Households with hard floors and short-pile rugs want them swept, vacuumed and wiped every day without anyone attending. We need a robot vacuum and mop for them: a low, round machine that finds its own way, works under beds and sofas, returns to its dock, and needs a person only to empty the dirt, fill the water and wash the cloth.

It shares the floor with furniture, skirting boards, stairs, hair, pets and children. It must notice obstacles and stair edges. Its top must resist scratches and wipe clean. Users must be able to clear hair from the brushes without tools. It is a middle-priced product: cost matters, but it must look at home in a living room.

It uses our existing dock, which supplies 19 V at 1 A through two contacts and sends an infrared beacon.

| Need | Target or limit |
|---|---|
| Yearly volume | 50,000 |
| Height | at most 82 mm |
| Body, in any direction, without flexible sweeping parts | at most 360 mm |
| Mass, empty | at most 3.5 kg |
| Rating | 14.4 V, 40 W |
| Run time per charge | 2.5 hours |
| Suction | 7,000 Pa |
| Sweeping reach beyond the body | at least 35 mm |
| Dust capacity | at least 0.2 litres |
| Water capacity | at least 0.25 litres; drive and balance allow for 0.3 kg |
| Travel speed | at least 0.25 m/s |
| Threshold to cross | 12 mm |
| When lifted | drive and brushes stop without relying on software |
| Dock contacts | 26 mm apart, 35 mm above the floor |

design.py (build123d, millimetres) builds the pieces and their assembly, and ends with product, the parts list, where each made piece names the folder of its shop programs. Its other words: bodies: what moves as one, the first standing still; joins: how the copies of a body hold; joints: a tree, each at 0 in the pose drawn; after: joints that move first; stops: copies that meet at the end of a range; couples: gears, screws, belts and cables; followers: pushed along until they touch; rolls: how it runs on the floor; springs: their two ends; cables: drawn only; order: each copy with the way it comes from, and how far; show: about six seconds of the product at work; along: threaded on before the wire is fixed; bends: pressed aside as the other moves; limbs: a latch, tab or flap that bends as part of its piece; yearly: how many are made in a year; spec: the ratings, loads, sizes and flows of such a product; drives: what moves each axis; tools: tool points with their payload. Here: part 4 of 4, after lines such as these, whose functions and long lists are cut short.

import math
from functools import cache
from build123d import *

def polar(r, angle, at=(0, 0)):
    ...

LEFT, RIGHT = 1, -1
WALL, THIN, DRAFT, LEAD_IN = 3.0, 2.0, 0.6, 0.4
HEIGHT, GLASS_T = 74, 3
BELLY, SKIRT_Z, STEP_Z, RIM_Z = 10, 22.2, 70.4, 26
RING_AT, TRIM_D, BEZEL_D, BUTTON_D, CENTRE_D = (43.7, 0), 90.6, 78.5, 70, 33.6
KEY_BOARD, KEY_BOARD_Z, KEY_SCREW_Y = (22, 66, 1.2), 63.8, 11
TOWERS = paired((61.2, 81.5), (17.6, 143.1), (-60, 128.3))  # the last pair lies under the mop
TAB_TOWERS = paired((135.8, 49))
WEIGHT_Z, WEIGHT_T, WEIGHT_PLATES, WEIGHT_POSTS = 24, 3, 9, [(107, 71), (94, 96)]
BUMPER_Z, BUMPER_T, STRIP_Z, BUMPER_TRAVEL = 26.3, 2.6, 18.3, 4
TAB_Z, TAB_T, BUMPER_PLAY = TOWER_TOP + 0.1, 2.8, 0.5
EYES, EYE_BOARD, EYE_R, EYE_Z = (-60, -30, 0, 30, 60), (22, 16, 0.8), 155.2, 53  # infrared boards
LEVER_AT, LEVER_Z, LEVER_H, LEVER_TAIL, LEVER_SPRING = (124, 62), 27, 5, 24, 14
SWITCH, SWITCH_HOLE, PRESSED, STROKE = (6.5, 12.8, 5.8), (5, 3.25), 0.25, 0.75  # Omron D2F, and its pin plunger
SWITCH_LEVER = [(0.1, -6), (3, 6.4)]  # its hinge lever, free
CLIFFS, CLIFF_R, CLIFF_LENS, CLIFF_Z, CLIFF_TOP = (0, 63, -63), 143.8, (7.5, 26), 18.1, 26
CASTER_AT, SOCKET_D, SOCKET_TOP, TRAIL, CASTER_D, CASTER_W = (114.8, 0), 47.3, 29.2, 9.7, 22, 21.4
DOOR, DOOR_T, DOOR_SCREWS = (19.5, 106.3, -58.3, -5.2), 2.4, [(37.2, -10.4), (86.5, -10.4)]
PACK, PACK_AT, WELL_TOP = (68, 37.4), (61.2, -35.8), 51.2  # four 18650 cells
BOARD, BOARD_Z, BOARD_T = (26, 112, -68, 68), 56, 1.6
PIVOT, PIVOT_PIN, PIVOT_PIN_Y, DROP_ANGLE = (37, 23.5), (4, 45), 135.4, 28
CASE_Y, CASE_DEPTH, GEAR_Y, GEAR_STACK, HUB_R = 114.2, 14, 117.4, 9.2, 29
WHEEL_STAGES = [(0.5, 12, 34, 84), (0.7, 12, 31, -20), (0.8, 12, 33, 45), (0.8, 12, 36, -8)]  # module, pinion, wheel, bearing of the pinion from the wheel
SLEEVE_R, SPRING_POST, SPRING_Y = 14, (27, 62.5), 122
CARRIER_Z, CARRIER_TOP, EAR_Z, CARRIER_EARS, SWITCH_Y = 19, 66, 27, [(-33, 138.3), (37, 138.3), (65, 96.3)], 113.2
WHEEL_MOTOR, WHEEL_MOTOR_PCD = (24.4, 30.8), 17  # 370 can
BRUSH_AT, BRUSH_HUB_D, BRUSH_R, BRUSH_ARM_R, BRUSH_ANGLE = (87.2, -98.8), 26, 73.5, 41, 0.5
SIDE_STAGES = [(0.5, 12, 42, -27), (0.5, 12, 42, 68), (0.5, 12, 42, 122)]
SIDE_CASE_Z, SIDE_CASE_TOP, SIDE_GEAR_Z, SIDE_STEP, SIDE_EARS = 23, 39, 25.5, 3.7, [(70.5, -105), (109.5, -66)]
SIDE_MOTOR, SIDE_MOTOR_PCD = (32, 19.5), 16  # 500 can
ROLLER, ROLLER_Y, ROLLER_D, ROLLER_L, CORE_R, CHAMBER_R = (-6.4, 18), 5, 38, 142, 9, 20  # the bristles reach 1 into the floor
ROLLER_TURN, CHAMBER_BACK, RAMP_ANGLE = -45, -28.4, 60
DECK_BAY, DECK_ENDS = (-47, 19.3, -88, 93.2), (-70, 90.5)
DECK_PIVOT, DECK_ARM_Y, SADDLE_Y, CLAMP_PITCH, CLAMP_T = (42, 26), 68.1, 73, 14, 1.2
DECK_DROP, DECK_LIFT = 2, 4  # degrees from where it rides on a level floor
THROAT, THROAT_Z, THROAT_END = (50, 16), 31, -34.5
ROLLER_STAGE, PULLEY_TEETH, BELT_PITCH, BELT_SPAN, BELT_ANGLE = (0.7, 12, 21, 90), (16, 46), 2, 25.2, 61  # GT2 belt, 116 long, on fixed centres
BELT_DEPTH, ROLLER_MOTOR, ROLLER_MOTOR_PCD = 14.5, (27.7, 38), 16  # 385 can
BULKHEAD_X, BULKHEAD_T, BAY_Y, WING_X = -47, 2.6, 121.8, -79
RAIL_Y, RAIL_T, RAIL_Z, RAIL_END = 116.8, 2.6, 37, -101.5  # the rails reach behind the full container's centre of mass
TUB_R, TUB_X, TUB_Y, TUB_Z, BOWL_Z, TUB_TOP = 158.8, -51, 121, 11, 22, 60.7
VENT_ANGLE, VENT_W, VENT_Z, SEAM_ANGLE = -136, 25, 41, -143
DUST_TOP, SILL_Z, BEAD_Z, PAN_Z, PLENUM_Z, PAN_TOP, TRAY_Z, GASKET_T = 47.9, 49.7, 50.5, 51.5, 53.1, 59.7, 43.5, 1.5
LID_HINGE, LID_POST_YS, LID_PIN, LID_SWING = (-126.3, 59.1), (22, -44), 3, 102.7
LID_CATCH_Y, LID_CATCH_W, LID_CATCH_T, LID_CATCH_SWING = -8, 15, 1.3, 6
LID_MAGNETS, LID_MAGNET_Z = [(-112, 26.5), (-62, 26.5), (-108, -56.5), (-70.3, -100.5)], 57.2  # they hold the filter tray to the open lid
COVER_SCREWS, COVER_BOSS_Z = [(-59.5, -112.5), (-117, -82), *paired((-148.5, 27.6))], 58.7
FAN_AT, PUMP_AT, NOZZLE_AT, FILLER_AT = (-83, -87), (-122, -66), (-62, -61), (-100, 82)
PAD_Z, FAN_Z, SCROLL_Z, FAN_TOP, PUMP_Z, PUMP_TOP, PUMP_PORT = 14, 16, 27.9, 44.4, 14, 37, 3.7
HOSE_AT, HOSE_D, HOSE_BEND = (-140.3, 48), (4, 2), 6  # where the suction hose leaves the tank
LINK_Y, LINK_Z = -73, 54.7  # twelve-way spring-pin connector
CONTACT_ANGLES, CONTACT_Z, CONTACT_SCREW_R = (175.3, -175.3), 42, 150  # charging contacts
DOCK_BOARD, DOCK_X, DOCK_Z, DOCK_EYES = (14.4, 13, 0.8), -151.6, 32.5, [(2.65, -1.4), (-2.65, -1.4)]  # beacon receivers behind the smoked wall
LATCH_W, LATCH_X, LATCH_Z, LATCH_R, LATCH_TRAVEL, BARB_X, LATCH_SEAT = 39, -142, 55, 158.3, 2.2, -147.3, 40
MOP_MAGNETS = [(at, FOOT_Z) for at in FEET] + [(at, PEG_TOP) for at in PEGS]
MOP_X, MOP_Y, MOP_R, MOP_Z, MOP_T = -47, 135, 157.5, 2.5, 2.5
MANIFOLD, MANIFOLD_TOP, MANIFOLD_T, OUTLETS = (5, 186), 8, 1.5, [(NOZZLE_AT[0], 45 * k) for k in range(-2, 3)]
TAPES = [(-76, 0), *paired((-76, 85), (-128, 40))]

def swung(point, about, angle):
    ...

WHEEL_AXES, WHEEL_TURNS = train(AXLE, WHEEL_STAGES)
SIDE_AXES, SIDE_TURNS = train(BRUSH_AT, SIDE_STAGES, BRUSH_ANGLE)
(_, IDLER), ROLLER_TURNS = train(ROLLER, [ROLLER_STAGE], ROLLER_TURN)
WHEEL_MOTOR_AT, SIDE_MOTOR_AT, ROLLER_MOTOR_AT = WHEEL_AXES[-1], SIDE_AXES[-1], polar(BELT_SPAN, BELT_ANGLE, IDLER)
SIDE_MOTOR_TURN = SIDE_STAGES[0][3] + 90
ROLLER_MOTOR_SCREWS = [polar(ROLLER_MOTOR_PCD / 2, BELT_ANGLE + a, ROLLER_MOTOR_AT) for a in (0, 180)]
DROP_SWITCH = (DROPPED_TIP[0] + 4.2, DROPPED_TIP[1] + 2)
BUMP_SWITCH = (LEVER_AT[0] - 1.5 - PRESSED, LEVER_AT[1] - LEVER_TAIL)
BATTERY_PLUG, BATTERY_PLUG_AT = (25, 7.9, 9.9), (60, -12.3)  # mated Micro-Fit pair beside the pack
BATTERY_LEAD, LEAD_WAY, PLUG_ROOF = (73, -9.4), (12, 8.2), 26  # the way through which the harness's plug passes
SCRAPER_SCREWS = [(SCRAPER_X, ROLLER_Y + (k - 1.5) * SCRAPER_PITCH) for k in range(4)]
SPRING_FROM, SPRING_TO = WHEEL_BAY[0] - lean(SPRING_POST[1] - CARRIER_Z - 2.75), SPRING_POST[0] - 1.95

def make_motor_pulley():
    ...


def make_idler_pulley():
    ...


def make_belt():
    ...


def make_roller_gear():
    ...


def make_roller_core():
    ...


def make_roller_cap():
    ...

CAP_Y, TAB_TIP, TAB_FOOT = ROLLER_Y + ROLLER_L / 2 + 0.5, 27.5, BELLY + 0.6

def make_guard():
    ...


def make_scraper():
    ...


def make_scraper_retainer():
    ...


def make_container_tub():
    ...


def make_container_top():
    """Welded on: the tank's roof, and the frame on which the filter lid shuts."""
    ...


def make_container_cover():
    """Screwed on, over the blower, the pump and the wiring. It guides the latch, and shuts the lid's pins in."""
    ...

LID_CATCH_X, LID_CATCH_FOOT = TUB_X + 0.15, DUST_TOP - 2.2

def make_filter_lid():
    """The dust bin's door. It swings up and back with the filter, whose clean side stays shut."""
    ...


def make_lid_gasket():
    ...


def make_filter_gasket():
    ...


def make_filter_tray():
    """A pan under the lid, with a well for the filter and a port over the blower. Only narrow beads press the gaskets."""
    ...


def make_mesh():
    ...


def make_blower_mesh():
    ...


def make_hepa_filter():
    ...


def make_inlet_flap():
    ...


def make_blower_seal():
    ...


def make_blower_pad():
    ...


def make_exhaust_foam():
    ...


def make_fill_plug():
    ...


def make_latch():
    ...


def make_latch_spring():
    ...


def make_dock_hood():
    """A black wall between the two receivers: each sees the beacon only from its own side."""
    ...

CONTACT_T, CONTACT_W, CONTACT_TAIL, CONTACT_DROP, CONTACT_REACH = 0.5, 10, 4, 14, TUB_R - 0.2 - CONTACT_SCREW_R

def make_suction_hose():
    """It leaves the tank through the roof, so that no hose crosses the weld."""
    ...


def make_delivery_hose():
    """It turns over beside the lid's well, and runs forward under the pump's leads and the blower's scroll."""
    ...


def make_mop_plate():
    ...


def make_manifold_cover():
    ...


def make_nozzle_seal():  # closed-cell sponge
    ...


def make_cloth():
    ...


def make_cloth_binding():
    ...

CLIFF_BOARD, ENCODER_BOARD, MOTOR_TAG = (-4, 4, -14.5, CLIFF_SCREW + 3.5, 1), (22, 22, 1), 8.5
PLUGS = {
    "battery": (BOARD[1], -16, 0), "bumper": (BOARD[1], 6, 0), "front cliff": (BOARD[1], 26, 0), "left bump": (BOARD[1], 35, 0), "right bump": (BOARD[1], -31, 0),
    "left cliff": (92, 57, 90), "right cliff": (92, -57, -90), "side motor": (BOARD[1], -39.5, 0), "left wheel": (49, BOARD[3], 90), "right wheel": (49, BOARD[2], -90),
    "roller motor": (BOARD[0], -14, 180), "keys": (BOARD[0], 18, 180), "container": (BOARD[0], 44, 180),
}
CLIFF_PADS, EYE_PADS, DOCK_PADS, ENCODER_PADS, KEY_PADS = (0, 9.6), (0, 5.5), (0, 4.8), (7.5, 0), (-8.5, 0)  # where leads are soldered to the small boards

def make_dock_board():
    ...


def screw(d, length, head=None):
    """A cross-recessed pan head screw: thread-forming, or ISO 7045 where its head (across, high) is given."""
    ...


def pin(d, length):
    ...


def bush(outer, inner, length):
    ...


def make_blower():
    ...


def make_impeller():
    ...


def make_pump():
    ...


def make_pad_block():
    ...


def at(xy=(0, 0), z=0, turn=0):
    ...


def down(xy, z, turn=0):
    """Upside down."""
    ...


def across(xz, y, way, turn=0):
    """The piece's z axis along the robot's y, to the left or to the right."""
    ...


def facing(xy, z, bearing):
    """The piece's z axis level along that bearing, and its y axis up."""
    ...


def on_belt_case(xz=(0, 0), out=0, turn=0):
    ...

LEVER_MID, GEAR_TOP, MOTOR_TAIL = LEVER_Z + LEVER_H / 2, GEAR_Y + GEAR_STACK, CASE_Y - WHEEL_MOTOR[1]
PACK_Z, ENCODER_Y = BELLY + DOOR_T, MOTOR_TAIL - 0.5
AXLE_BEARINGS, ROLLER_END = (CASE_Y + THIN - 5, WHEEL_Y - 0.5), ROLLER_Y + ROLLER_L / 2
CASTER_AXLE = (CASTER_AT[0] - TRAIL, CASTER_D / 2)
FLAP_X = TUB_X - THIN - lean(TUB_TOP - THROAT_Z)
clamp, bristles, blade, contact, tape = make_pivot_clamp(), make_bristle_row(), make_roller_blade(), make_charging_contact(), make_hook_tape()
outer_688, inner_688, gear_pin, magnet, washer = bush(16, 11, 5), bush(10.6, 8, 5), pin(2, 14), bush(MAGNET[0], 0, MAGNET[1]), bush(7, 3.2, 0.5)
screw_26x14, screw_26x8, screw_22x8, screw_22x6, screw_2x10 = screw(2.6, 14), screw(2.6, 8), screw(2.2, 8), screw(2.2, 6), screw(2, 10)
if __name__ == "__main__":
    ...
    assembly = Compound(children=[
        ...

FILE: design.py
        *[on_belt_case(xz, THIN) * screw(2.5, 5, (5, 2.1)) for xz in ROLLER_MOTOR_SCREWS],  # Roller motor screw
        on_belt_case(ROLLER_MOTOR_AT) * make_motor_pulley(),  # Motor pulley-1
        on_belt_case(IDLER, 0, ROLLER_TURNS[1]) * make_idler_pulley(),  # Idler pulley-1
        on_belt_case(IDLER, 0.8) * pin(3, 14),  # Idler pin-1
        on_belt_case() * make_belt(),  # Belt-1
        on_belt_case(ROLLER, 0, ROLLER_TURN) * make_roller_gear(),  # Roller gear-1
        on_belt_case(ROLLER, THIN - 5) * outer_688,  # Drive bearing outer-1
        on_belt_case(ROLLER, THIN - 5) * inner_688,  # Drive bearing inner-1
        across(ROLLER, ROLLER_Y, LEFT, ROLLER_TURN) * make_roller_core(),  # Roller core-1
        *[across(ROLLER, ROLLER_Y, LEFT, ROLLER_TURN + a) * bristles for a in (0, 180)],  # Bristle row
        *[across(ROLLER, ROLLER_Y, LEFT, ROLLER_TURN + a) * blade for a in (90, 270)],  # Roller blade
        across(ROLLER, ROLLER_END, RIGHT) * bush(13, 8.6, 5),  # Cap bearing outer-1
        across(ROLLER, ROLLER_END, RIGHT) * bush(8.2, 6, 5),  # Cap bearing inner-1
        across((0, 0), CAP_Y, RIGHT) * make_roller_cap(),  # Roller cap-1
        at() * make_guard(),  # Guard-1
        at() * make_scraper(),  # Scraper-1
        at() * make_scraper_retainer(),  # Scraper retainer-1
        *[down(xy, 3.6) * screw(2.2, 6.5) for xy in SCRAPER_SCREWS],  # Scraper screw

        at() * make_container_tub(),  # Container tub-1
        at() * make_container_top(),  # Container top-1
        at() * make_container_cover(),  # Container cover-1
        *[at(xy, COVER_BOSS_Z + 1.8) * screw_22x8 for xy in COVER_SCREWS],  # Cover screw
        at() * make_filter_lid(),  # Filter lid-1
        at(z=TUB_TOP - GASKET_T) * make_lid_gasket(),  # Lid gasket-1
        *[at(xy, LID_MAGNET_Z) * magnet for xy in LID_MAGNETS],  # Lid magnet
        *[down(xy, LID_MAGNET_Z) * magnet for xy in LID_MAGNETS],  # Plenum magnet
        at(z=PAN_Z - GASKET_T) * make_filter_gasket(),  # Filter gasket-1
        at() * make_filter_tray(),  # Filter tray-1
        at() * make_mesh(),  # Mesh-1
        at() * make_hepa_filter(),  # HEPA filter-1
        facing((FLAP_X, ROLLER_Y), THROAT_Z, 180) * Rot(-DRAFT, 0, 0) * make_inlet_flap(),  # Inlet flap-1
        at(FAN_AT) * make_blower(),  # Blower-1
        at(FAN_AT) * make_impeller(),  # Impeller-1
        at(FAN_AT, FAN_TOP) * make_blower_seal(),  # Blower seal-1
        at(FAN_AT, FAN_Z - 3) * make_blower_pad(),  # Blower pad-1
        at(FAN_AT, SILL_Z) * make_blower_mesh(),  # Blower mesh-1
        facing(polar(149.7, VENT_ANGLE), (TUB_TOP + VENT_Z - 1.3) / 2, VENT_ANGLE) * make_exhaust_foam(),  # Exhaust foam-1
        at(PUMP_AT) * make_pump(),  # Pump-1
        at() * make_suction_hose(),  # Suction hose-1
        at() * make_delivery_hose(),  # Delivery hose-1
        at() * make_fill_plug(),  # Fill plug-1
        at() * make_latch(),  # Latch-1
        at((BARB_X, 0), LATCH_SEAT) * make_latch_spring(),  # Latch spring-1
        *[at(polar(CONTACT_SCREW_R, a), CONTACT_Z, a) * contact for a in CONTACT_ANGLES],  # Charging contact
        *[at(polar(CONTACT_SCREW_R, a), CONTACT_Z + CONTACT_T) * screw_22x6 for a in CONTACT_ANGLES],  # Contact screw
        at((0, LINK_Y), LINK_Z) * make_pad_block(),  # Pad connector-1
        facing((DOCK_X, 0), DOCK_Z, 180) * make_dock_board(),  # Dock board-1
        facing((DOCK_X - DOCK_BOARD[2], 0), DOCK_Z, 180) * make_dock_hood(),  # Dock hood-1
        *[at(xy, z) * magnet for xy, z in MOP_MAGNETS],  # Foot magnet

        at() * make_mop_plate(),  # Mop plate-1
        at() * make_manifold_cover(),  # Manifold cover-1
        at(NOZZLE_AT, MANIFOLD_TOP + MANIFOLD_T) * make_nozzle_seal(),  # Nozzle seal-1
        *[down(xy, z) * magnet for xy, z in MOP_MAGNETS],  # Mop magnet
        *[at(xy, MOP_Z - 0.5) * tape for xy in TAPES],  # Hook tape
        at() * make_cloth(),  # Cloth-1
        at() * make_cloth_binding(),  # Cloth binding-1
    ])


# Product
def some(name, *numbers):
    return [f"{name}-{n}" for n in numbers]


def every(name, count):
    return some(name, *range(1, count + 1))


def one(*names):
    return [f"{name}-1" for name in names]


def made(material, finish, *names, **more):
    return {name: {"folder": name.lower().replace(" ", "_"), "material": material, "finish": finish, **more} for name in names}


def bought(what, *names, **more):
    return {name: {"bought": what, **more} for name in names}


def motor(what, can, rotor, grams, pitch, thread):
    tapped = [{"male": False, "d": thread[0], "pitch": thread[1], "from": [k * pitch / 2, 0, 0], "to": [k * pitch / 2, 0, -3.5]} for k in (-1, 1)]
    return {**bought(what, can, material="steel", finish="zinc steel", grams=grams[0], threads=tapped),
        **bought(what, rotor, material="steel", finish="steel", grams=grams[1])}


def hinge(name, on, moves, point, axis, **more):
    return {"name": name, "type": "hinge", "on": on, "moves": moves, "at": list(point), "axis": list(axis), **more}


def slide(name, on, moves, point, axis, travel, **more):
    return {"name": name, "type": "slide", "on": on, "moves": moves, "at": list(point), "axis": list(axis), "range": list(travel), **more}


def put(copies, way=None, travel=0):
    return {"put": copies if isinstance(copies, list) else [copies], **({"from": list(way), "travel": travel} if way else {})}


def group(name, steps, way, travel):
    return [{"group": name, "steps": steps}, put("@" + name, way, travel)]


def geared(joints, gears, stages):
    """The couples of a gear train, from its output back to its motor."""
    return [{"follows": joints[k + 1], "drive": joints[k], "ratio": -wheel / pinion, "between": [gears[k + 1], gears[k]]} for k,
        (_, pinion, wheel, _) in enumerate(reversed(stages))]


def magnets(count, upper, upper_seat, lower, lower_seat):
    """Pairs of magnets, each glued into its seat."""
    return [join for a, b in zip(every(upper, count), every(lower, count)) for join in ([a, upper_seat, "glue"], [b, lower_seat, "glue"], [a, b, "magnet"])]


def xyz(xz, y):
    return [xz[0], y, xz[1]]


UP, DOWN, AHEAD, BEHIND, TO_LEFT, TO_RIGHT = (0, 0, 1), (0, 0, -1), (1, 0, 0), (-1, 0, 0), (0, 1, 0), (0, -1, 0)
WHITE, PALE, GREY, BLACK, SMOKE = "#f4f4f2 plastic", "#c6c7c9 plastic", "#9c9ea1 plastic", "#1b1c1e plastic", "#141517 plastic"
HANDS = [(LEFT, "left", 1), (RIGHT, "right", 2)]

pieces = {
    **made("PC-ABS", WHITE, "Chassis", "Upper shell", "Bumper", "Bumper strip", "Battery door"),
    **made("ABS", WHITE, "Centre disc", "Mop plate", "Manifold cover", "Filter lid", "Filter tray", "Side gear case", "Side gear cover"),
    **made("ABS", GREY, "Left gear case", "Right gear case", "Left gear cover", "Right gear cover", "Caster housing", "Guard"),
    **made("ABS", BLACK, "Left carrier", "Right carrier", "Wheel hub", "Roller deck", "Belt cover", "Roller core", "Latch", "Cliff hood", "Infrared hood", "Dock hood"),
    **made("PC-ABS", BLACK, "Belt case"),
    **made("ABS", PALE, "Scraper retainer"),
    **made("ABS", "chrome", "Trim ring"),
    **made("PC", PALE, "Button ring"),
    **made("PC", SMOKE, "Bumper window", "Container tub", "Container top", "Container cover"),  # smoked: it passes infrared
    **made("PC", "clear", "Cliff lens"),
    **made("acetal (POM)", WHITE, "First gear", "Third gear", "Side output gear", "Idler pulley", "Motor pulley", "Bumper lever", "Bumper sleeve"),
    **made("acetal (POM)", BLACK, "Caster roller", "Roller cap"),
    **made("PA6", WHITE, "Second gear", "Axle gear", "Roller gear"),
    **{name: {"folder": "motor_pinion", "material": "PA6", "finish": WHITE} for name in ("Wheel pinion", "Side pinion")},
    **{name: {"folder": "side_gear", "material": "acetal (POM)", "finish": WHITE} for name in ("First side gear", "Second side gear")},
    **made("PP", PALE, "Brush hub"),
    **made("TPE", "#c6c7c9 rubber", "Side brush"),
    **made("TPE", "black rubber", "Tyre", "Scraper"),
    **made("silicone", "grey rubber", "Fill plug"),
    **made("rubber NBR", "black rubber", "Inlet sleeve", "Inlet flap", "Roller blade"),
    **made("foam", "black foam", "Battery pad", "Lid gasket", "Filter gasket", "Blower seal", "Blower pad", "Exhaust foam", "Nozzle seal"),
    **made("felt", "grey felt", "Felt washer"),
    **made("fabric", "#8e9094 fabric", "Cloth"),
    **made("steel DC01", "zinc steel", "Pivot clamp", "Counterweight"),
    "Thrust plate": {"folder": "pivot_clamp", "material": "steel DC01", "finish": "zinc steel"},
    **made("phosphor bronze", "nickel", "Charging contact"),
    **made("spring steel", "steel", "Wheel spring", "Bumper spring", "Latch spring", "Touch spring"),
    **made("FR4", "green", "Main board", "Key board", "Cliff board", "Infrared board", "Dock board", "Encoder board"),
    **bought("toughened glass panel 3 mm, back-painted, cut to outline", "Glass panel", material="glass", finish="#f4f4f2 paint", grams=440),
    **bought("lithium-ion battery pack 4S 18650 14.4 V 3200 mAh with protection board, thermistor and 8 A fuse", "Battery", material="PVC",
        finish="blue plastic", grams=212),
    **bought("Molex Micro-Fit 3.0 plug and receptacle, 3-way, 8.5 A, mated", "Battery plug", material="PA6", finish=BLACK, grams=1.5),
    **motor("brushed DC motor 370, 12 V 5 W, rear shaft", "Wheel motor", "Wheel rotor", (56, 1), WHEEL_MOTOR_PCD, (3, 0.5)),
    **motor("brushed DC motor 500, 12 V 2 W", "Side motor", "Side rotor", (45, 0.6), SIDE_MOTOR_PCD, (2, 0.4)),
    **motor("brushed DC motor 385, 14.4 V 12 W", "Roller motor", "Roller rotor", (83, 1.6), ROLLER_MOTOR_PCD, (2.5, 0.45)),
    **bought("brushless fan motor 14.4 V 25 W 48,000 rpm with scroll, impeller and driver", "Blower", material="PBT", finish=BLACK, grams=125),
    **bought("brushless fan motor 14.4 V 25 W 48,000 rpm with scroll, impeller and driver", "Impeller", material="PBT", finish=BLACK, grams=22),
    **bought("diaphragm water pump 12 V 0.5 W with anti-drip valve", "Pump", material="ABS", finish=BLACK, grams=14),
    **bought("microswitch Omron D2F-01F, 30 V 0.1 A", "Bump switch", material="PBT", finish=BLACK, grams=0.5),
    **bought("microswitch Omron D2F-01F, 30 V 0.1 A", "Bump plunger", material="PBT", finish=WHITE, grams=0.05),
    **bought("microswitch Omron D2F-01FL with hinge lever, 30 V 0.1 A", "Drop switch", material="PBT", finish=BLACK, grams=0.5),
    **bought("microswitch Omron D2F-01FL with hinge lever, 30 V 0.1 A", "Drop lever", material="stainless steel", finish="steel", grams=0.06),
    **bought("twelve-way spring-pin connector 2.54, 2 mm stroke, 3 A a contact", "Spring-pin connector", material="PBT", finish=BLACK, grams=1.5),
    **bought("twelve-way pad connector 2.54, 3 A a contact", "Pad connector", material="PBT", finish=BLACK, grams=1),
    **bought("plastic-bonded eight-pole encoder ring magnet 10 x 2.5", "Encoder magnet", material="ferrite", finish=BLACK, grams=0.8),
    **bought("toothed belt GT2, 116 long, 4 wide", "Belt", material="rubber", finish="black rubber", grams=0.7),
    **bought("sintered bronze bush 7 x 10 x 5.5", "Side bush", material="bronze", finish="bronze", grams=1.5),
    **bought("nylon bristle tuft", "Tuft", material="PA6", finish=GREY, grams=0.2, flexible=True),
    **bought("nylon bristle strip", "Bristle row", material="PA6", finish=BLACK, grams=2, flexible=True),
    **bought("pleated HEPA filter H11 with foam edge", "HEPA filter", material="paper", finish=WHITE, grams=9),
    **bought("nylon filter mesh", "Mesh", material="fabric", finish=GREY, grams=0.4),
    **bought("nylon filter mesh, disc", "Blower mesh", material="fabric", finish=GREY, grams=0.1),
    **bought("silicone hose 2 x 4", "Suction hose", "Delivery hose", material="silicone", finish="clear", grams=1.6, tube=HOSE_D[0]),
    **bought("self-adhesive hook tape 16 wide", "Hook tape", material="fabric", finish=WHITE, grams=0.3),

    **bought("polyester binding tape", "Cloth binding", material="fabric", finish="#6f7276 fabric", grams=3),
    **bought("BEARING 688", "Axle bearing outer", "Axle bearing inner", "Drive bearing outer", "Drive bearing inner"),
    **bought("BEARING 686", "Cap bearing outer", "Cap bearing inner"),
    **bought("MAGNET 6x2", "Lid magnet", "Plenum magnet", "Foot magnet", "Mop magnet"),
    **bought("ISO2338 2x14", "Gear pin", "Side gear pin"),
    **bought("ISO2338 3x14", "Idler pin"),
    **bought("grooved pin ISO 8740 3 x 32", "Caster pin", material="steel", finish="zinc steel", grams=1.8),
    **bought("round-head rivet DIN 660 3 x 22, steel", "Caster stem", material="steel", finish="zinc steel", grams=1.4),
    **bought("ISO2338 4x45", "Pivot pin"),
    **bought("ISO7089 M3", "Lever washer", "Counterweight washer"),
    # the three kinds of motor screw come with a patch of thread locker
    **bought("ISO7045 M3x5", "Wheel motor screw"),
    **bought("ISO7045 M2.5x5", "Roller motor screw"),
    **bought("ISO7045 M2x5", "Side motor screw"),
    **bought("TAPPING 2x10", "Bump switch screw", "Drop switch screw"),
    **bought("TAPPING 2.2x6", "Key board screw", "Cliff screw", "Clamp screw", "Contact screw"),
    **bought("TAPPING 2.2x6.5", "Scraper screw"),
    **bought("TAPPING 2.2x8", "Strip screw", "Lever screw", "Gear cover screw", "Belt cover screw", "Caster screw", "Cover screw"),
    **bought("TAPPING 2.2x22", "Belt case screw"),
    **bought("TAPPING 2.6x8", "Board screw", "Door screw", "Carrier screw", "Hub screw"),
    **bought("TAPPING 2.6x10", "Shell screw", "Counterweight screw"),
    **bought("TAPPING 2.6x14", "Side gearbox screw", "Sleeve screw"),
}

bodies = {
    "frame": one("Chassis"),
    "bumper": one("Bumper", "Bumper window", "Bumper strip") + every("Strip screw", 6) + every("Infrared board", len(EYES)) + every("Infrared hood", len(EYES)),
    "caster": one("Caster housing", "Caster pin", "Caster stem"),
    "caster roller": one("Caster roller"),
    "side brush": one("Side output gear", "Brush hub", "Side brush") + every("Tuft", 3),
    "second side gear": one("Second side gear"),
    "first side gear": one("First side gear"),
    "side rotor": one("Side rotor", "Side pinion"),
    "deck": one("Roller deck", "Belt case", "Belt cover", "Belt cover screw", "Roller motor", "Idler pin", "Belt", "Drive bearing outer", "Cap bearing inner",
        "Roller cap", "Guard", "Scraper", "Scraper retainer", "Inlet sleeve")
    + every("Belt case screw", 2) + every("Roller motor screw", 2) + every("Scraper screw", 4),
    "roller": one("Roller core", "Roller gear", "Drive bearing inner", "Cap bearing outer") + every("Bristle row", 2) + every("Roller blade", 2),
    "idler": one("Idler pulley"),
    "roller rotor": one("Roller rotor", "Motor pulley"),
    "container": one("Container tub", "Container top", "Container cover", "Inlet flap", "Blower", "Blower seal", "Blower pad", "Blower mesh", "Exhaust foam", "Pump",
        "Suction hose", "Delivery hose", "Fill plug", "Latch spring", "Pad connector", "Dock board", "Dock hood", "Mop plate", "Manifold cover", "Nozzle seal", "Cloth",
        "Cloth binding")
    + every("Hook tape", len(TAPES)) + every("Cover screw", len(COVER_SCREWS)) + every("Charging contact", 2) + every("Contact screw", 2)
    + every("Foot magnet", len(MOP_MAGNETS)) + every("Mop magnet", len(MOP_MAGNETS)),
    "filter lid": one("Filter lid", "Lid gasket", "Filter gasket", "Filter tray", "Mesh", "HEPA filter")
    + every("Lid magnet", len(LID_MAGNETS)) + every("Plenum magnet", len(LID_MAGNETS)),
    "impeller": one("Impeller"),
    "latch": one("Latch"),
}

joins = [
    ["Glass panel-1", "Upper shell-1", "glue"], ["Trim ring-1", "Upper shell-1", "glue"], ["Battery pad-1", "Battery-1", "glue"],
    ["Bumper window-1", "Bumper-1", "glue"], *[[board, "Bumper-1", "glue"] for board in every("Infrared board", len(EYES))],
    *[[hood, board, "glue"] for hood, board in zip(every("Infrared hood", len(EYES)), every("Infrared board", len(EYES)))],
    ["Caster pin-1", "Caster housing-1", "press"], ["Caster stem-1", "Caster housing-1", "press"],
    ["Brush hub-1", "Side output gear-1", "snap"],
    ["Side brush-1", "Brush hub-1", "overmould"], *[[pin_, "Side gear case-1", "press"] for pin_ in every("Side gear pin", 2)],
    ["Inlet sleeve-1", "Roller deck-1", "glue"], ["Idler pin-1", "Belt case-1", "press"],
    ["Side bush-1", "Side gear case-1", "press"], ["Side pinion-1", "Side rotor-1", "press"], *[["Side brush-1", tuft, "overmould"] for tuft in every("Tuft", 3)],
    ["Motor pulley-1", "Roller rotor-1", "press"], ["Drive bearing outer-1", "Belt case-1", "press"], ["Drive bearing inner-1", "Roller gear-1", "press"],
    ["Cap bearing outer-1", "Roller core-1", "press"], ["Cap bearing inner-1", "Roller cap-1", "press"], ["Guard-1", "Roller deck-1", "snap"],
    *[[strip, "Roller core-1", "glue"] for strip in every("Bristle row", 2) + every("Roller blade", 2)],
    ["Container top-1", "Container tub-1", "weld"], ["Lid gasket-1", "Filter lid-1", "glue"], ["Filter gasket-1", "Filter tray-1", "glue"],
    ["Mesh-1", "Filter tray-1", "glue"], ["Blower mesh-1", "Container cover-1", "glue"],
    ["Dock board-1", "Container tub-1", "glue"], ["Dock hood-1", "Dock board-1", "glue"],
    ["Manifold cover-1", "Mop plate-1", "glue"], ["Nozzle seal-1", "Manifold cover-1", "glue"],
    ["Inlet flap-1", "Container tub-1", "glue"],  # along its top edge only
    ["Blower seal-1", "Blower-1", "glue"], ["Blower pad-1", "Blower-1", "glue"], ["Exhaust foam-1", "Container tub-1", "glue"],
    ["Fill plug-1", "Container top-1", "press"],
    ["Suction hose-1", "Pump-1", "press"], ["Suction hose-1", "Container top-1", "press"],
    ["Delivery hose-1", "Pump-1", "press"], ["Delivery hose-1", "Container tub-1", "press"],
    *magnets(len(LID_MAGNETS), "Lid magnet", "Filter lid-1", "Plenum magnet", "Filter tray-1"),
    *magnets(len(MOP_MAGNETS), "Foot magnet", "Container tub-1", "Mop magnet", "Mop plate-1"),
    *[[tape, "Mop plate-1", "glue"] for tape in every("Hook tape", len(TAPES))], ["Cloth binding-1", "Cloth-1", "sew"],
    *[[tape, "Cloth-1", "glue"] for tape in every("Hook tape", len(TAPES))],  # hook and loop: the cloth peels off to be washed
]

joints = [
    slide("bumper", "frame", "bumper", (TAB_TOWERS[0][0], 0, TAB_Z), AHEAD, (-BUMPER_TRAVEL, BUMPER_PLAY)),  # struck at one side it also yaws in its slots
    hinge("caster swivel", "frame", "caster", (*CASTER_AT, SOCKET_TOP), UP),
    hinge("caster roll", "caster", "caster roller", xyz(CASTER_AXLE, 0), TO_LEFT),
    *[hinge(body, "frame", body, (*xy, SIDE_GEAR_Z), UP) for body, xy in zip(("side brush", "second side gear", "first side gear", "side rotor"), SIDE_AXES)],
    hinge("deck", "frame", "deck", xyz(DECK_PIVOT, 0), TO_LEFT, range=[-DECK_DROP, DECK_LIFT], lifted=True, holds_by="load"),  # it rides on the floor
    *[hinge(body, "deck", body, xyz(xz, DECK_ENDS[0]), TO_LEFT) for body, xz in (("roller", ROLLER), ("idler", IDLER), ("roller rotor", ROLLER_MOTOR_AT))],
    slide("container", "frame", "container", (TUB_X, 0, RAIL_Z), AHEAD, (-120, 0), comes_out=True, after={"latch": -LATCH_TRAVEL}),
    slide("latch", "container", "latch", (BARB_X, 0, LATCH_Z), UP, (-LATCH_TRAVEL, 0)),
    hinge("filter lid", "container", "filter lid", xyz(LID_HINGE, LID_CATCH_Y), TO_RIGHT, range=[0, LID_SWING], holds_by=one("Filter lid", "Container top"),
        after={"latch": -LATCH_TRAVEL, "container": -120, "lid catch": LID_CATCH_SWING}),
    hinge("fan", "container", "impeller", (*FAN_AT, SCROLL_Z), UP),
]
stops = [
    *[{"joint": "bumper", "at": end, "between": ["Bumper-1", "Bumper sleeve-1"]} for end in (-BUMPER_TRAVEL, BUMPER_PLAY)],
    *[{"joint": "deck", "at": end, "between": ["Roller deck-1", "Chassis-1"]} for end in (-DECK_DROP, DECK_LIFT)],
    {"joint": "container", "at": 0, "between": ["Container top-1", "Chassis-1"]},
    {"joint": "latch", "at": 0, "between": ["Latch-1", "Container cover-1"]},
    {"joint": "filter lid", "at": LID_SWING, "between": ["Filter lid-1", "Container cover-1"]},
    {"joint": "latch", "at": -LATCH_TRAVEL, "between": ["Latch-1", "Container tub-1"]},
]
couples = [
    *geared(("side brush", "second side gear", "first side gear", "side rotor"),
        one("Side output gear", "Second side gear", "First side gear", "Side pinion"), SIDE_STAGES),
    *geared(("roller", "idler"), one("Roller gear", "Idler pulley"), [ROLLER_STAGE]),
    {"follows": "roller rotor", "drive": "idler", "between": ["Motor pulley-1", "Idler pulley-1"], "belt": "Belt-1"},
]
drives = [
    {"joint": "side brush", "by": one("Side motor", "Side rotor"), "rated": 0.04, "peak": 0.2, "speed": 900},
    {"joint": "roller", "by": one("Roller motor", "Roller rotor"), "rated": 0.05, "peak": 0.2, "speed": 7200},
    {"joint": "fan", "by": one("Blower", "Impeller"), "rated": 0.004, "peak": 0.005, "speed": 288000},
]
followers = []
springs = [{"copy": "Latch spring-1", "from": ["container", [BARB_X, 0, LATCH_SEAT]], "to": ["latch", [BARB_X, 0, LATCH_Z]]}]
wheel_modules = []
DROP_HINGE, DROP_SWITCH_MID = (DROP_SWITCH[0] - SWITCH_LEVER[0][1], DROP_SWITCH[1] - SWITCH_LEVER[0][0]), SWITCH_Y + SWITCH[2] / 2

for side, hand, n in HANDS:
    arm, wheel, lever, out, inward = f"{hand} arm", f"{hand} wheel", f"{hand} lever", (0, side, 0), (0, -side, 0)
    train_bodies = [wheel, *(f"{hand} {gear}" for gear in ("third gear", "second gear", "first gear", "rotor"))]
    gears = [f"{gear}-{n}" for gear in ("Axle gear", "Third gear", "Second gear", "First gear", "Wheel pinion")]
    case, cover, carrier = (f"{hand.title()} {name}-1" for name in ("gear case", "gear cover", "carrier"))
    can, rotor, hub, tyre = (f"{name}-{n}" for name in ("Wheel motor", "Wheel rotor", "Wheel hub", "Tyre"))
    outers, inners = some("Axle bearing outer", n, n + 2), some("Axle bearing inner", n, n + 2)
    pins, cover_screws, motor_screws = some("Gear pin", n, n + 2, n + 4), some("Gear cover screw", n, n + 2, n + 4), some("Wheel motor screw", n, n + 2)
    bodies |= {
        arm: [case, cover, can, f"Encoder board-{n}", *outers, *pins, *cover_screws, *motor_screws],
        wheel: [gears[0], hub, tyre, f"Hub screw-{n}", *inners],
        **{body: [gear] for body, gear in zip(train_bodies[1:4], gears[1:4])},
        train_bodies[4]: [rotor, gears[4], f"Encoder magnet-{n}"],
        lever: [f"Bumper lever-{n}"], f"{hand} bump plunger": [f"Bump plunger-{n}"], f"{hand} drop lever": [f"Drop lever-{n}"],
    }
    joins += [
        [tyre, hub, "overmould"], [gears[4], rotor, "press"], [f"Encoder magnet-{n}", rotor, "press"], [f"Encoder board-{n}", can, "solder"],
        [f"Pivot pin-{n}", carrier, "press"], *[[pin_, case, "press"] for pin_ in pins],
        *[[ring_, case, "press"] for ring_ in outers], *[[ring_, gears[0], "press"] for ring_ in inners],
    ]
    joints += [
        hinge(f"{hand} suspension", "frame", arm, xyz(PIVOT, side * CASE_Y), TO_RIGHT, range=[0, DROP_ANGLE], lifted=True),
        *[hinge(body, arm, body, xyz(xz, side * GEAR_Y), TO_LEFT) for body, xz in zip(train_bodies, WHEEL_AXES)],
        hinge(lever, "frame", lever, (LEVER_AT[0], side * LEVER_AT[1], LEVER_MID), (0, 0, side), range=[0, 8]),
        slide(f"{hand} bump switch", "frame", f"{hand} bump plunger", (BUMP_SWITCH[0], side * BUMP_SWITCH[1], LEVER_MID), AHEAD, (0, STROKE)),
        hinge(f"{hand} drop switch", "frame", f"{hand} drop lever", xyz(DROP_HINGE, side * DROP_SWITCH_MID), TO_LEFT, range=[0, 12.5]),
    ]
    stops += [{"joint": f"{hand} suspension", "at": end, "between": [case, carrier]} for end in (0, DROP_ANGLE)]
    couples += geared(train_bodies, gears, WHEEL_STAGES)
    drives += [{"joint": wheel, "by": [can, rotor], "rated": 0.15, "peak": 0.6, "speed": 480}]
    followers += [
        {"joint": lever, "between": [f"Bumper lever-{n}", "Bumper-1"], "toward": -1},
        {"joint": f"{hand} bump switch", "between": [f"Bump plunger-{n}", f"Bumper lever-{n}"], "toward": 1},
        {"joint": f"{hand} drop switch", "between": [f"Drop lever-{n}", case], "toward": -1},
    ]
    springs += [
        {"copy": f"Wheel spring-{n}", "from": ["frame", [SPRING_FROM, side * SPRING_Y, SPRING_POST[1]]], "to": [arm, [SPRING_TO, side * SPRING_Y, SPRING_POST[1]]]},
        {"copy": f"Bumper spring-{n}", "from": ["frame", [LEVER_AT[0] + 1.5 + LEVER_SPRING, side * BUMP_SWITCH[1], LEVER_MID]],
            "to": [lever, [LEVER_AT[0] + 1.5, side * BUMP_SWITCH[1], LEVER_MID]]},
    ]
    wheel_modules += group(f"{hand} wheel module", [
        put(case), put([outers[0], inners[0]], out, 20), put([outers[1], inners[1]], inward, 20),
        *group(f"{hand} motor", [put([can, rotor]), put(f"Encoder board-{n}", inward, 10), put(f"Encoder magnet-{n}", inward, 10)], inward, 35),
        put(motor_screws, out, 20), put(pins, out, 20), *[put(gears[k], out, 30) for k in (4, 3, 1, 2, 0)], put(cover, out, 10), put(cover_screws, out, 15),
        *group(f"{hand} tyred hub", [put(hub), put(tyre, out, 20)], inward, 40), put(f"Hub screw-{n}", inward, 15),
        put(carrier, DOWN, 70), put(f"Pivot pin-{n}", out, 50), put(f"Wheel spring-{n}", UP, 15),
        put([f"Drop switch-{n}", f"Drop lever-{n}"], out, 15), put(f"Drop switch screw-{n}", out, 15),
    ], UP, 70)

order = [
    put("Chassis-1"),
    *group("caster", [put("Caster housing-1"), put("Caster roller-1", DOWN, 30), put("Caster pin-1", TO_LEFT, 45)], DOWN, 40), put("Caster stem-1", UP, 35),
    put("Thrust plate-1", UP, 25), put(every("Caster screw", 2), UP, 30),
    *[put(plate, UP, 50) for plate in every("Counterweight", WEIGHT_PLATES)], put(every("Counterweight washer", 2), UP, 20), put(every("Counterweight screw", 2), UP, 30),
    *group("side gearbox", [
        put("Side gear case-1"), put("Side bush-1", UP, 25), put(every("Side gear pin", 2), UP, 20),
        *[put(gear, UP, 30) for gear in one("Side output gear", "Second side gear", "First side gear")],
        *group("side motor", [put("Side gear cover-1"), put(one("Side motor", "Side rotor"), UP, 15), put(every("Side motor screw", 2), DOWN, 15),
            put("Side pinion-1", DOWN, 10)], UP, 15),
    ], UP, 50), put(every("Side gearbox screw", 2), UP, 35),
    *group("deck", [
        put("Roller deck-1"),
        *group("belt drive", [
            put("Belt case-1"), put(one("Drive bearing outer", "Drive bearing inner"), TO_RIGHT, 20), put("Roller gear-1", TO_RIGHT, 30),
            put(one("Roller motor", "Roller rotor"), TO_LEFT, 20),
            put(every("Roller motor screw", 2), TO_RIGHT, 20),
            *[put(copy, TO_RIGHT, 20) for copy in one("Idler pin", "Idler pulley", "Belt", "Motor pulley", "Belt cover", "Belt cover screw")],
        ], TO_RIGHT, 60),
        put(every("Belt case screw", 2), TO_RIGHT, 30), put("Inlet sleeve-1", BEHIND, 15),
    ], UP, 70), put(every("Pivot clamp", 2), UP, 45), put(every("Clamp screw", 4), UP, 50),
    put(every("Cliff lens", 3), UP, 45), put(every("Cliff hood", 3), UP, 45), put(every("Cliff board", 3), UP, 35), put(every("Cliff screw", 3), UP, 35),
    *wheel_modules, put(every("Carrier screw", 6), UP, 50),
    *[put([f"Bump switch-{n}", f"Bump plunger-{n}"], UP, 35) for n in (1, 2)],
    *[put(every(name, 2), UP, 35) for name in ("Bump switch screw", "Bumper lever", "Lever washer", "Lever screw", "Bumper spring")],
    put("Spring-pin connector-1", UP, 20), put("Main board-1", UP, 20), put(every("Board screw", 4), UP, 20),
    *group("container", [
        put("Container tub-1"), put(every("Foot magnet", len(MOP_MAGNETS)), DOWN, 12), {"put": ["Inlet flap-1"], "path": [[-3, 0, 0], [0, 0, 45]]},
        put("Container top-1", UP, 25), put("Fill plug-1", UP, 25), put("Blower pad-1", UP, 50), put(one("Blower", "Impeller"), UP, 50),
        *[put(copy, UP, 55) for copy in one("Blower seal", "Exhaust foam", "Pump", "Delivery hose", "Pad connector")], {"put": ["Suction hose-1"], "in_place": "threaded"},
        *group("dock eyes", [put("Dock board-1"), put("Dock hood-1", BEHIND, 5)], UP, 40),
        *[put(f"Charging contact-{k + 1}", (*polar(1, a), 0), 20) for k, a in enumerate(CONTACT_ANGLES)], put(every("Contact screw", 2), UP, 30),
        put("Latch spring-1", UP, 25), put("Latch-1", UP, 15),
        *group("cover", [
            put("Container cover-1"), put("Blower mesh-1", UP, 15),
            {"group": "lid and filter", "steps": [
                put("Filter tray-1"), put("Filter gasket-1", DOWN, 12), put(every("Plenum magnet", len(LID_MAGNETS)), UP, 10), put("Mesh-1", UP, 20),
                put("HEPA filter-1", UP, 20),
                *group("filter lid", [put("Filter lid-1"), put("Lid gasket-1", DOWN, 20), put(every("Lid magnet", len(LID_MAGNETS)), DOWN, 5)], UP, 20),
            ]},
            # half open, its pins slip under the cover's keepers
            {"put": ["@lid and filter"], "turn": {"at": xyz(LID_HINGE, 0), "axis": list(TO_RIGHT), "angle": 45}, "path": [[5, 0, 0], [0, 0, 25]]},
        ], UP, 30), put(every("Cover screw", len(COVER_SCREWS)), UP, 20),
    ], BEHIND, 120),
    *group("top", [
        put("Upper shell-1"), put("Button ring-1", UP, 10), put("Centre disc-1", UP, 12), put(every("Touch spring", 2), DOWN, 50), put("Key board-1", DOWN, 50),
        put(every("Key board screw", 2), DOWN, 50), put("Trim ring-1", UP, 5), put("Glass panel-1", UP, 5),
    ], UP, 60), put(every("Shell screw", len(TOWERS)), DOWN, 70),
    *group("bumper", [
        put("Bumper-1"), put(every("Infrared board", len(EYES)), DOWN, 40), *[put(f"Infrared hood-{k + 1}", (*polar(1, a), 0), 12) for k, a in enumerate(EYES)],
        put("Bumper window-1", AHEAD, 130),
    ], AHEAD, 180),
    put(every("Bumper sleeve", 2), DOWN, 60), put(every("Sleeve screw", 2), DOWN, 70), put("Bumper strip-1", DOWN, 30), put(every("Strip screw", 6), DOWN, 30),
    *group("battery", [put("Battery-1"), put("Battery pad-1", UP, 5)], DOWN, 55), put("Battery plug-1", DOWN, 20),
    {"put": ["Battery door-1"], "turn": {"at": [0, DOOR[2], BELLY], "axis": list(AHEAD), "angle": -15}, "path": [[0, 3, -0.8], [0, 0, -20]]},
    put(every("Door screw", 2), DOWN, 20),
    {"group": "roller", "steps": [
        put("Roller core-1"),
        *[put(strip, xyz(polar(1, ROLLER_TURN + 90 * k), 0), 15) for k, strip in enumerate(("Bristle row-1", "Roller blade-1", "Bristle row-2", "Roller blade-2"))],
        put(one("Cap bearing outer", "Cap bearing inner"), TO_LEFT, 10), put("Roller cap-1", TO_LEFT, 10),
    ]}, {"put": ["@roller"], "path": [[0, 7, 0], [0, 0, -45]]},
    *group("guard", [put("Guard-1"), put("Scraper-1", DOWN, 10), put("Scraper retainer-1", DOWN, 10), put(every("Scraper screw", 4), DOWN, 15)], DOWN, 25),
    put("Felt washer-1", DOWN, 20), *group("side brush", [put("Side brush-1"), put("Brush hub-1", DOWN, 12),
        *[put(f"Tuft-{k + 1}", (*polar(1, BRUSH_ANGLE + 120 * k), -0.46), 12) for k in range(3)]], DOWN, 20),
    *group("mop", [
        put("Mop plate-1"), put("Manifold cover-1", UP, 10), put("Nozzle seal-1", UP, 10), put(every("Mop magnet", len(MOP_MAGNETS)), UP, 15),
        put(every("Hook tape", len(TAPES)), DOWN, 5),
        *group("cloth", [put("Cloth-1"), put("Cloth binding-1", DOWN, 5)], DOWN, 5),
    ], DOWN, 12),
]


def cable(d, colour, leaves, arrives, *legs):
    """A lead through legs (body, point, point, ...), with the ways in which it leaves its first point and arrives at its last."""
    stations = [(body, Vector(point)) for body, *points in legs for point in points]
    ways = [Vector(leaves), *((after - here).normalized() + (here - before).normalized() for (_, before), (_, here),
        (_, after) in zip(stations, stations[1:], stations[2:])), Vector(arrives)]
    return {"d": d, "finish": f"{colour} plastic", "through": [[body, [round(v, 2) for v in point], [round(v, 3) for v in way.normalized()]] for (body, point),
        way in zip(stations, ways)]}


def twin(d, apart, leaves, arrives, body, points, end_body, ends):
    """A red and a black wire side by side, each to its own terminal."""
    return [cable(d, colour, leaves, arrives, (body, *(Vector(p) + Vector(apart) * k for p in points)), (end_body, *end)) for colour, k,
        end in zip(("red", "black"), (0.5, -0.5), ends)]


def lead(d, apart, leaves, arrives, *legs):
    """A ribbon lead."""
    return [cable(d, colour, leaves, arrives, *[(body, *(Vector(p) + Vector(apart) * k * d * 1.1 for p in points)) for body, *points in legs]) for colour,
        k in (("red", 0.5), ("black", -0.5))]


def plug(name, depth=0):
    x, y, bearing = PLUGS[name]
    return (*polar(-depth, bearing, (x, y)), BOARD_Z + BOARD_T + 2.5)


def sided(side, *points):
    return [(x, side * y, z) for x, y, z in points]


# Rails. Pack, 14.4 V, 7 A fuse, by the battery harness: blower 1.8 A (2.3 at its peak; held to 0.9 while the brushes run), roller 0.8 A (2.9 stalled), wheels 0.35 A each (limited to 0.7),
#   side brush 0.15 A; 6.8 A with all at their peak. Dock, 19 V 1 A: two contacts, container link, 1.5 A fuse and charger chip on the main board.
#   3.3 V, 0.8 A, from a step-down converter: logic, keys and radio, and through a switch all sensors.
# Wheel motors: a DRV8870 bridge each, by the wheel leads, which bring back the Hall encoder and the drop switch.
# Roller and side motor: a low-side switch each, by their twin leads. Blower (PWM input) and pump (low-side switch): by the container link.
#   Roller and blower have two contacts for each pole in their plugs, and in the link. The side motor's plug has three ways, the bump switches' two.
# Inputs of the controller: cliff boards, bump switches and touch keys, each by its own lead; the dock board, by the container link; the infrared boards,
#   by a thirteen-core lead that runs along the bumper and has two signal cores for each. The controller pulses all emitters.
# Stop: the two drop switches, in series, hold the motors' rail on, and a dropped wheel or a broken lead cuts it directly;
#   the power key and a cliff do so through the controller.
# Off: the power key, held down, leaves only the keys awake.
LINK_FRONT, LINK_REAR, LINK_MID = BULKHEAD_X + 2.65, TUB_X - THIN - 1.15, LINK_Z + 3
ROLLER_TAGS = [xyz(polar(MOTOR_TAG, BELT_ANGLE + a, ROLLER_MOTOR_AT), DECK_ENDS[0] + ROLLER_MOTOR[1] + 2.5) for a in (90, -90)]
SIDE_TAGS = [(*polar(MOTOR_TAG, SIDE_MOTOR_TURN + a, SIDE_MOTOR_AT), SIDE_CASE_TOP + THIN + SIDE_MOTOR[1] + 2.5) for a in (-90, 90)]
PLUG_ENDS, PLUG_MID = [BATTERY_PLUG_AT[0] + k * BATTERY_PLUG[0] / 2 for k in (-1, 1)], PACK_Z + BATTERY_PLUG[2] / 2
EYE_PAD_Z, BOARD_BACK = EYE_Z + EYE_PADS[1], CLIFF_TOP + 2
EYE_TO_EYE = [(EYE_R, 0.02, 0), (151.8, 0.1, 0.5), (152.4, 0.5, 1.5), (151.8, 0.9, 0.5), (EYE_R, 0.98, 0)]  # radius, share of the way, rise
cables = [
    # the pack's third core, from its thermistor, runs beside these two
    # both have slack, so that the plug is mated outside its pocket
    *twin(1.4, (0, 2, 0), AHEAD, BEHIND, "frame", [plug("battery", 5), (120, -17, 56), (119, -18, 44), (107, -13, 38), (92, -8, 42), (68, -7, 47), (58, -7, 41),
        (66, -8, 35)], "frame", [[(BATTERY_LEAD[0] + 2 + k, BATTERY_LEAD[1] - k, 30.5 + k), (BATTERY_LEAD[0] + 4.4, BATTERY_LEAD[1] - 1 - k, 22),
        (PLUG_ENDS[1], BATTERY_LEAD[1] - 1 - k, PLUG_MID)] for k in (-1, 1)]),
    *twin(1.4, (0, 1.8, 0), BEHIND, TO_RIGHT, "frame", [(PLUG_ENDS[0], -13.6, 15.4), (PLUG_ENDS[0] - 4.4, -13.6, 19.8), (PLUG_ENDS[0], -13.6, 24.2), (62, -12, 24.2)],
        "frame", [[(x, PACK_AT[1] + PACK[1] / 2, 24.2)] for x in (70, 67.5)]),
    *twin(1.2, (0, 2, 0), BEHIND, TO_RIGHT, "frame", [plug("roller motor"), (17, -11, 60), (8, -13, 58)], "deck",
        [[(x, y + 7, z), (x, y, z)] for x, y, z in ROLLER_TAGS]),
    *twin(1.0, (1, 1.5, 0), AHEAD, TO_RIGHT, "frame", [plug("side motor"), (119, -47, 61), (114, -61, 63)], "frame",
        [[(x, y + 7, z - 0.3), (x, y + 0.7, z - 0.8)] for x, y, z in SIDE_TAGS]),
    # service loops: the keys are plugged in with the shell held 130 above its place, and the bumper with it 80 ahead
    *lead(0.9, (0.5, 0.5, 0.7), BEHIND, UP, ("frame", plug("keys"), (14, 21, 57), (-8, 30, 53), (-26, 27, 52), (-33, 13, 52), (-26, 1, 52), (-5, -1, 53), (20, 0, 59.5),
        (31, 0, 60), (RING_AT[0] + KEY_PADS[0], 0, KEY_BOARD_Z))),
    *lead(0.9, (0.7, 0, 0.7), AHEAD, AHEAD, ("frame", plug("bumper"), (122, 3, 60), (128, -10, 59), (130, -27, 57), (132, -36, 48), (134, -28, 39), (135, -10, 38),
        (135, 2, 42)), ("bumper", (138, 4, 53), (146, 1, 58), (EYE_R, 0, EYE_PAD_Z))),
    *lead(1.4, UP, BEHIND, BEHIND, ("frame", plug("container"), (-10, 44, 60), (-33, 28, 60), (-35, -20, 59), (-35, -62, 58), (LINK_FRONT, LINK_Y, LINK_MID))),
    *lead(0.9, TO_LEFT, AHEAD, DOWN, ("frame", plug("front cliff"), (124, 24, 57), (140, 14, 43), (CLIFF_R, CLIFF_PADS[1], BOARD_BACK))),
    *[core for a, b in zip(EYES, EYES[1:]) for core in lead(0.9, UP, (*polar(-1, a), 0), (*polar(1, b), 0),
        ("bumper", *[(*polar(r, a + (b - a) * f), EYE_PAD_Z + up) for r, f, up in EYE_TO_EYE]))],
    # in the container: blower, pump, charging contacts and dock board
    *lead(1.0, TO_LEFT, BEHIND, BEHIND, ("container", (LINK_REAR, LINK_Y - 5, LINK_Z + 1.7), (-57.7, LINK_Y - 5, 52), (-55.8, LINK_Y - 6, 42), (-55.6, -82, 30),
        (-58.5, -86, 25), (FAN_AT[0] + 19.5, FAN_AT[1], 24))),
    *twin(0.9, (0.6, 1, 0), BEHIND, BEHIND, "container", [(LINK_REAR, LINK_Y - 1, LINK_Z + 1.7), (-57.7, LINK_Y - 1, 52), (-57.5, -71, 40), (-60, -67, 30), (-68, -66, 26.3),
        (-105, -66, 26.3)], "container", [[(PUMP_AT[0] + 6, PUMP_AT[1] + k, 26.3)] for k in (1, -1)]),
    *twin(1.0, (0, 0, 1.2), BEHIND, BEHIND, "container", [(LINK_REAR, LINK_Y + 7, LINK_Z + 3), (-57.8, -64.5, 53), (-58, -61.5, 46.5), (-66, -57.8, 45), (-100, -57.8, 45),
        (-131, -57.8, 45), (-139, -48, 45), (-139.5, -28, 44)], "container",
          [[(-140, y - 8, 43.3), (x + 4, y, CONTACT_Z + CONTACT_T)] for x, y in (polar(CONTACT_SCREW_R, a) for a in CONTACT_ANGLES)]),
    *lead(0.9, UP, BEHIND, BEHIND, ("container", (LINK_REAR, LINK_Y + 3, LINK_Z + 1.7), (-57.7, -69, 52), (-57.5, -65, 43), (-66, -57.8, 41), (-100, -57.8, 41),
        (-131, -57.8, 41), (-138.5, -47, 40), (-139, -14, 38), (-145, -5.2, 37.5), (DOCK_X, -3.8, DOCK_Z + DOCK_PADS[1]))),
]
for side, hand, n in HANDS:
    out, inward, pad_x = (0, side, 0), (0, -side, 0), WHEEL_MOTOR_AT[0] - ENCODER_PADS[0]
    cables += [
        *lead(1.0, UP, out, out, ("frame", plug(f"{hand} wheel"), *sided(side, (46, 74, 61.5), (36, 73, 64), (27, 72.5, 58))),
            (f"{hand} arm", *sided(side, (31, 74, 50), (pad_x, ENCODER_Y - ENCODER_BOARD[2], WHEEL_MOTOR_AT[1])))),
        # the drop switch is wired to COM and NC, and opens when the wheel hangs
        *twin(0.8, (0, 0, 1), out, DOWN, "frame", sided(side, (53.5, BOARD[3], plug(f"{hand} wheel")[2]), (57, 73.5, 61), (68, 76, 61), (71, 95, 60)), "frame",
              [sided(side, (x, DROP_SWITCH_MID - 4, 56), (x, DROP_SWITCH_MID, DROP_SWITCH[1] + 9)) for x in (DROP_SWITCH[0] - 5.08, DROP_SWITCH[0] + 5.08)]),
        *twin(0.8, (0, 2, 0), AHEAD, AHEAD, "frame", [plug(f"{hand} bump"), *sided(side, (120, 33, 56), (118, 35, 44), (107, 37, 36))], "frame",
            [[(BUMP_SWITCH[0] - 9, side * BUMP_SWITCH[1] + k, LEVER_MID)] for k in (5.08, -5.08)]),
        *lead(0.9, AHEAD, out, DOWN, ("frame", plug(f"{hand} cliff"),
            *sided(side, (87, 63.5, 61), (77.5, 72, 59), (76.5, 100, 53), (76, 117, 42), (*swung((CLIFF_R, -CLIFF_PADS[1]), (0, 0), CLIFFS[1]), BOARD_BACK)))),
    ]

product = {
    "name": "Robot vacuum and mop",
    "yearly": 50000,
    "pieces": pieces, "bodies": bodies, "joins": joins, "joints": joints, "stops": stops, "couples": couples, "followers": followers,
    "springs": springs, "drives": drives,
    "limbs": [
        {"name": "inlet flap", "of": "Inlet flap-1", "box": [[-30, -12, -1], [30, THROAT[1] / 2, 2]],
            "at": xyz((FLAP_X - 1, THROAT_Z + THROAT[1] / 2), ROLLER_Y), "axis": list(TO_LEFT), "range": [0, 60]},
        {"name": "lid catch", "of": "Filter lid-1", "box": [[TUB_X, LID_CATCH_Y - 8, LID_CATCH_FOOT - 1], [TUB_X + 5, LID_CATCH_Y + 8, TUB_TOP]],
            "at": [LID_CATCH_X + LID_CATCH_T / 2, LID_CATCH_Y, TUB_TOP], "axis": list(TO_RIGHT), "range": [0, LID_CATCH_SWING], "after": {"container": -120}},
    ],
    "bends": [["Inlet sleeve-1", other] for other in one("Chassis", "Upper shell", "Container tub", "Filter lid")],
    "rolls": {"along": list(AHEAD), "wheels": [["left wheel", "Tyre-1"], ["right wheel", "Tyre-2"], ["caster roll", "Caster roller-1"]]},
    "tools": [{"on": "Container tub-1", "at": [-95, 70, 35], "payload_kg": 0.3}],
    "cables": cables, "order": order,
    "show": [
        {"light": True, "move": {"side brush": 360, "roller": 720, "fan": 1440}, "seconds": 1},
        {"move": {"roll": 250, "side brush": 1440, "roller": 2880, "fan": 5760}, "seconds": 2.5, "steady": True},
        {"move": {"bumper": -BUMPER_TRAVEL, "side brush": 1560, "roller": 3240, "fan": 6480}, "seconds": 0.4},
        {"move": {"roll": 120, "bumper": 0, "caster swivel": 180, "side brush": 2160, "roller": 4320, "fan": 8640}, "seconds": 1.6},
    ],
    "spec": {"size": [None, None, HEIGHT], "grams": 3080, "volts": 14.4, "watts": 40, "run_hours": 2.5, "flows": [
        {"of": "air", "bar": 0.07, "in": [THROAT_END - 3, ROLLER_Y, THROAT_Z], "out": [*polar(145, VENT_ANGLE), FAN_TOP - 6], "open": {"inlet flap": 60}, "bore": 10},
        {"of": "water", "bar": 0.1, "in": [*FILLER_AT, 35], "out": [*OUTLETS[-1], MOP_Z + MOP_T + 1], "bore": 1},
    ]},
}
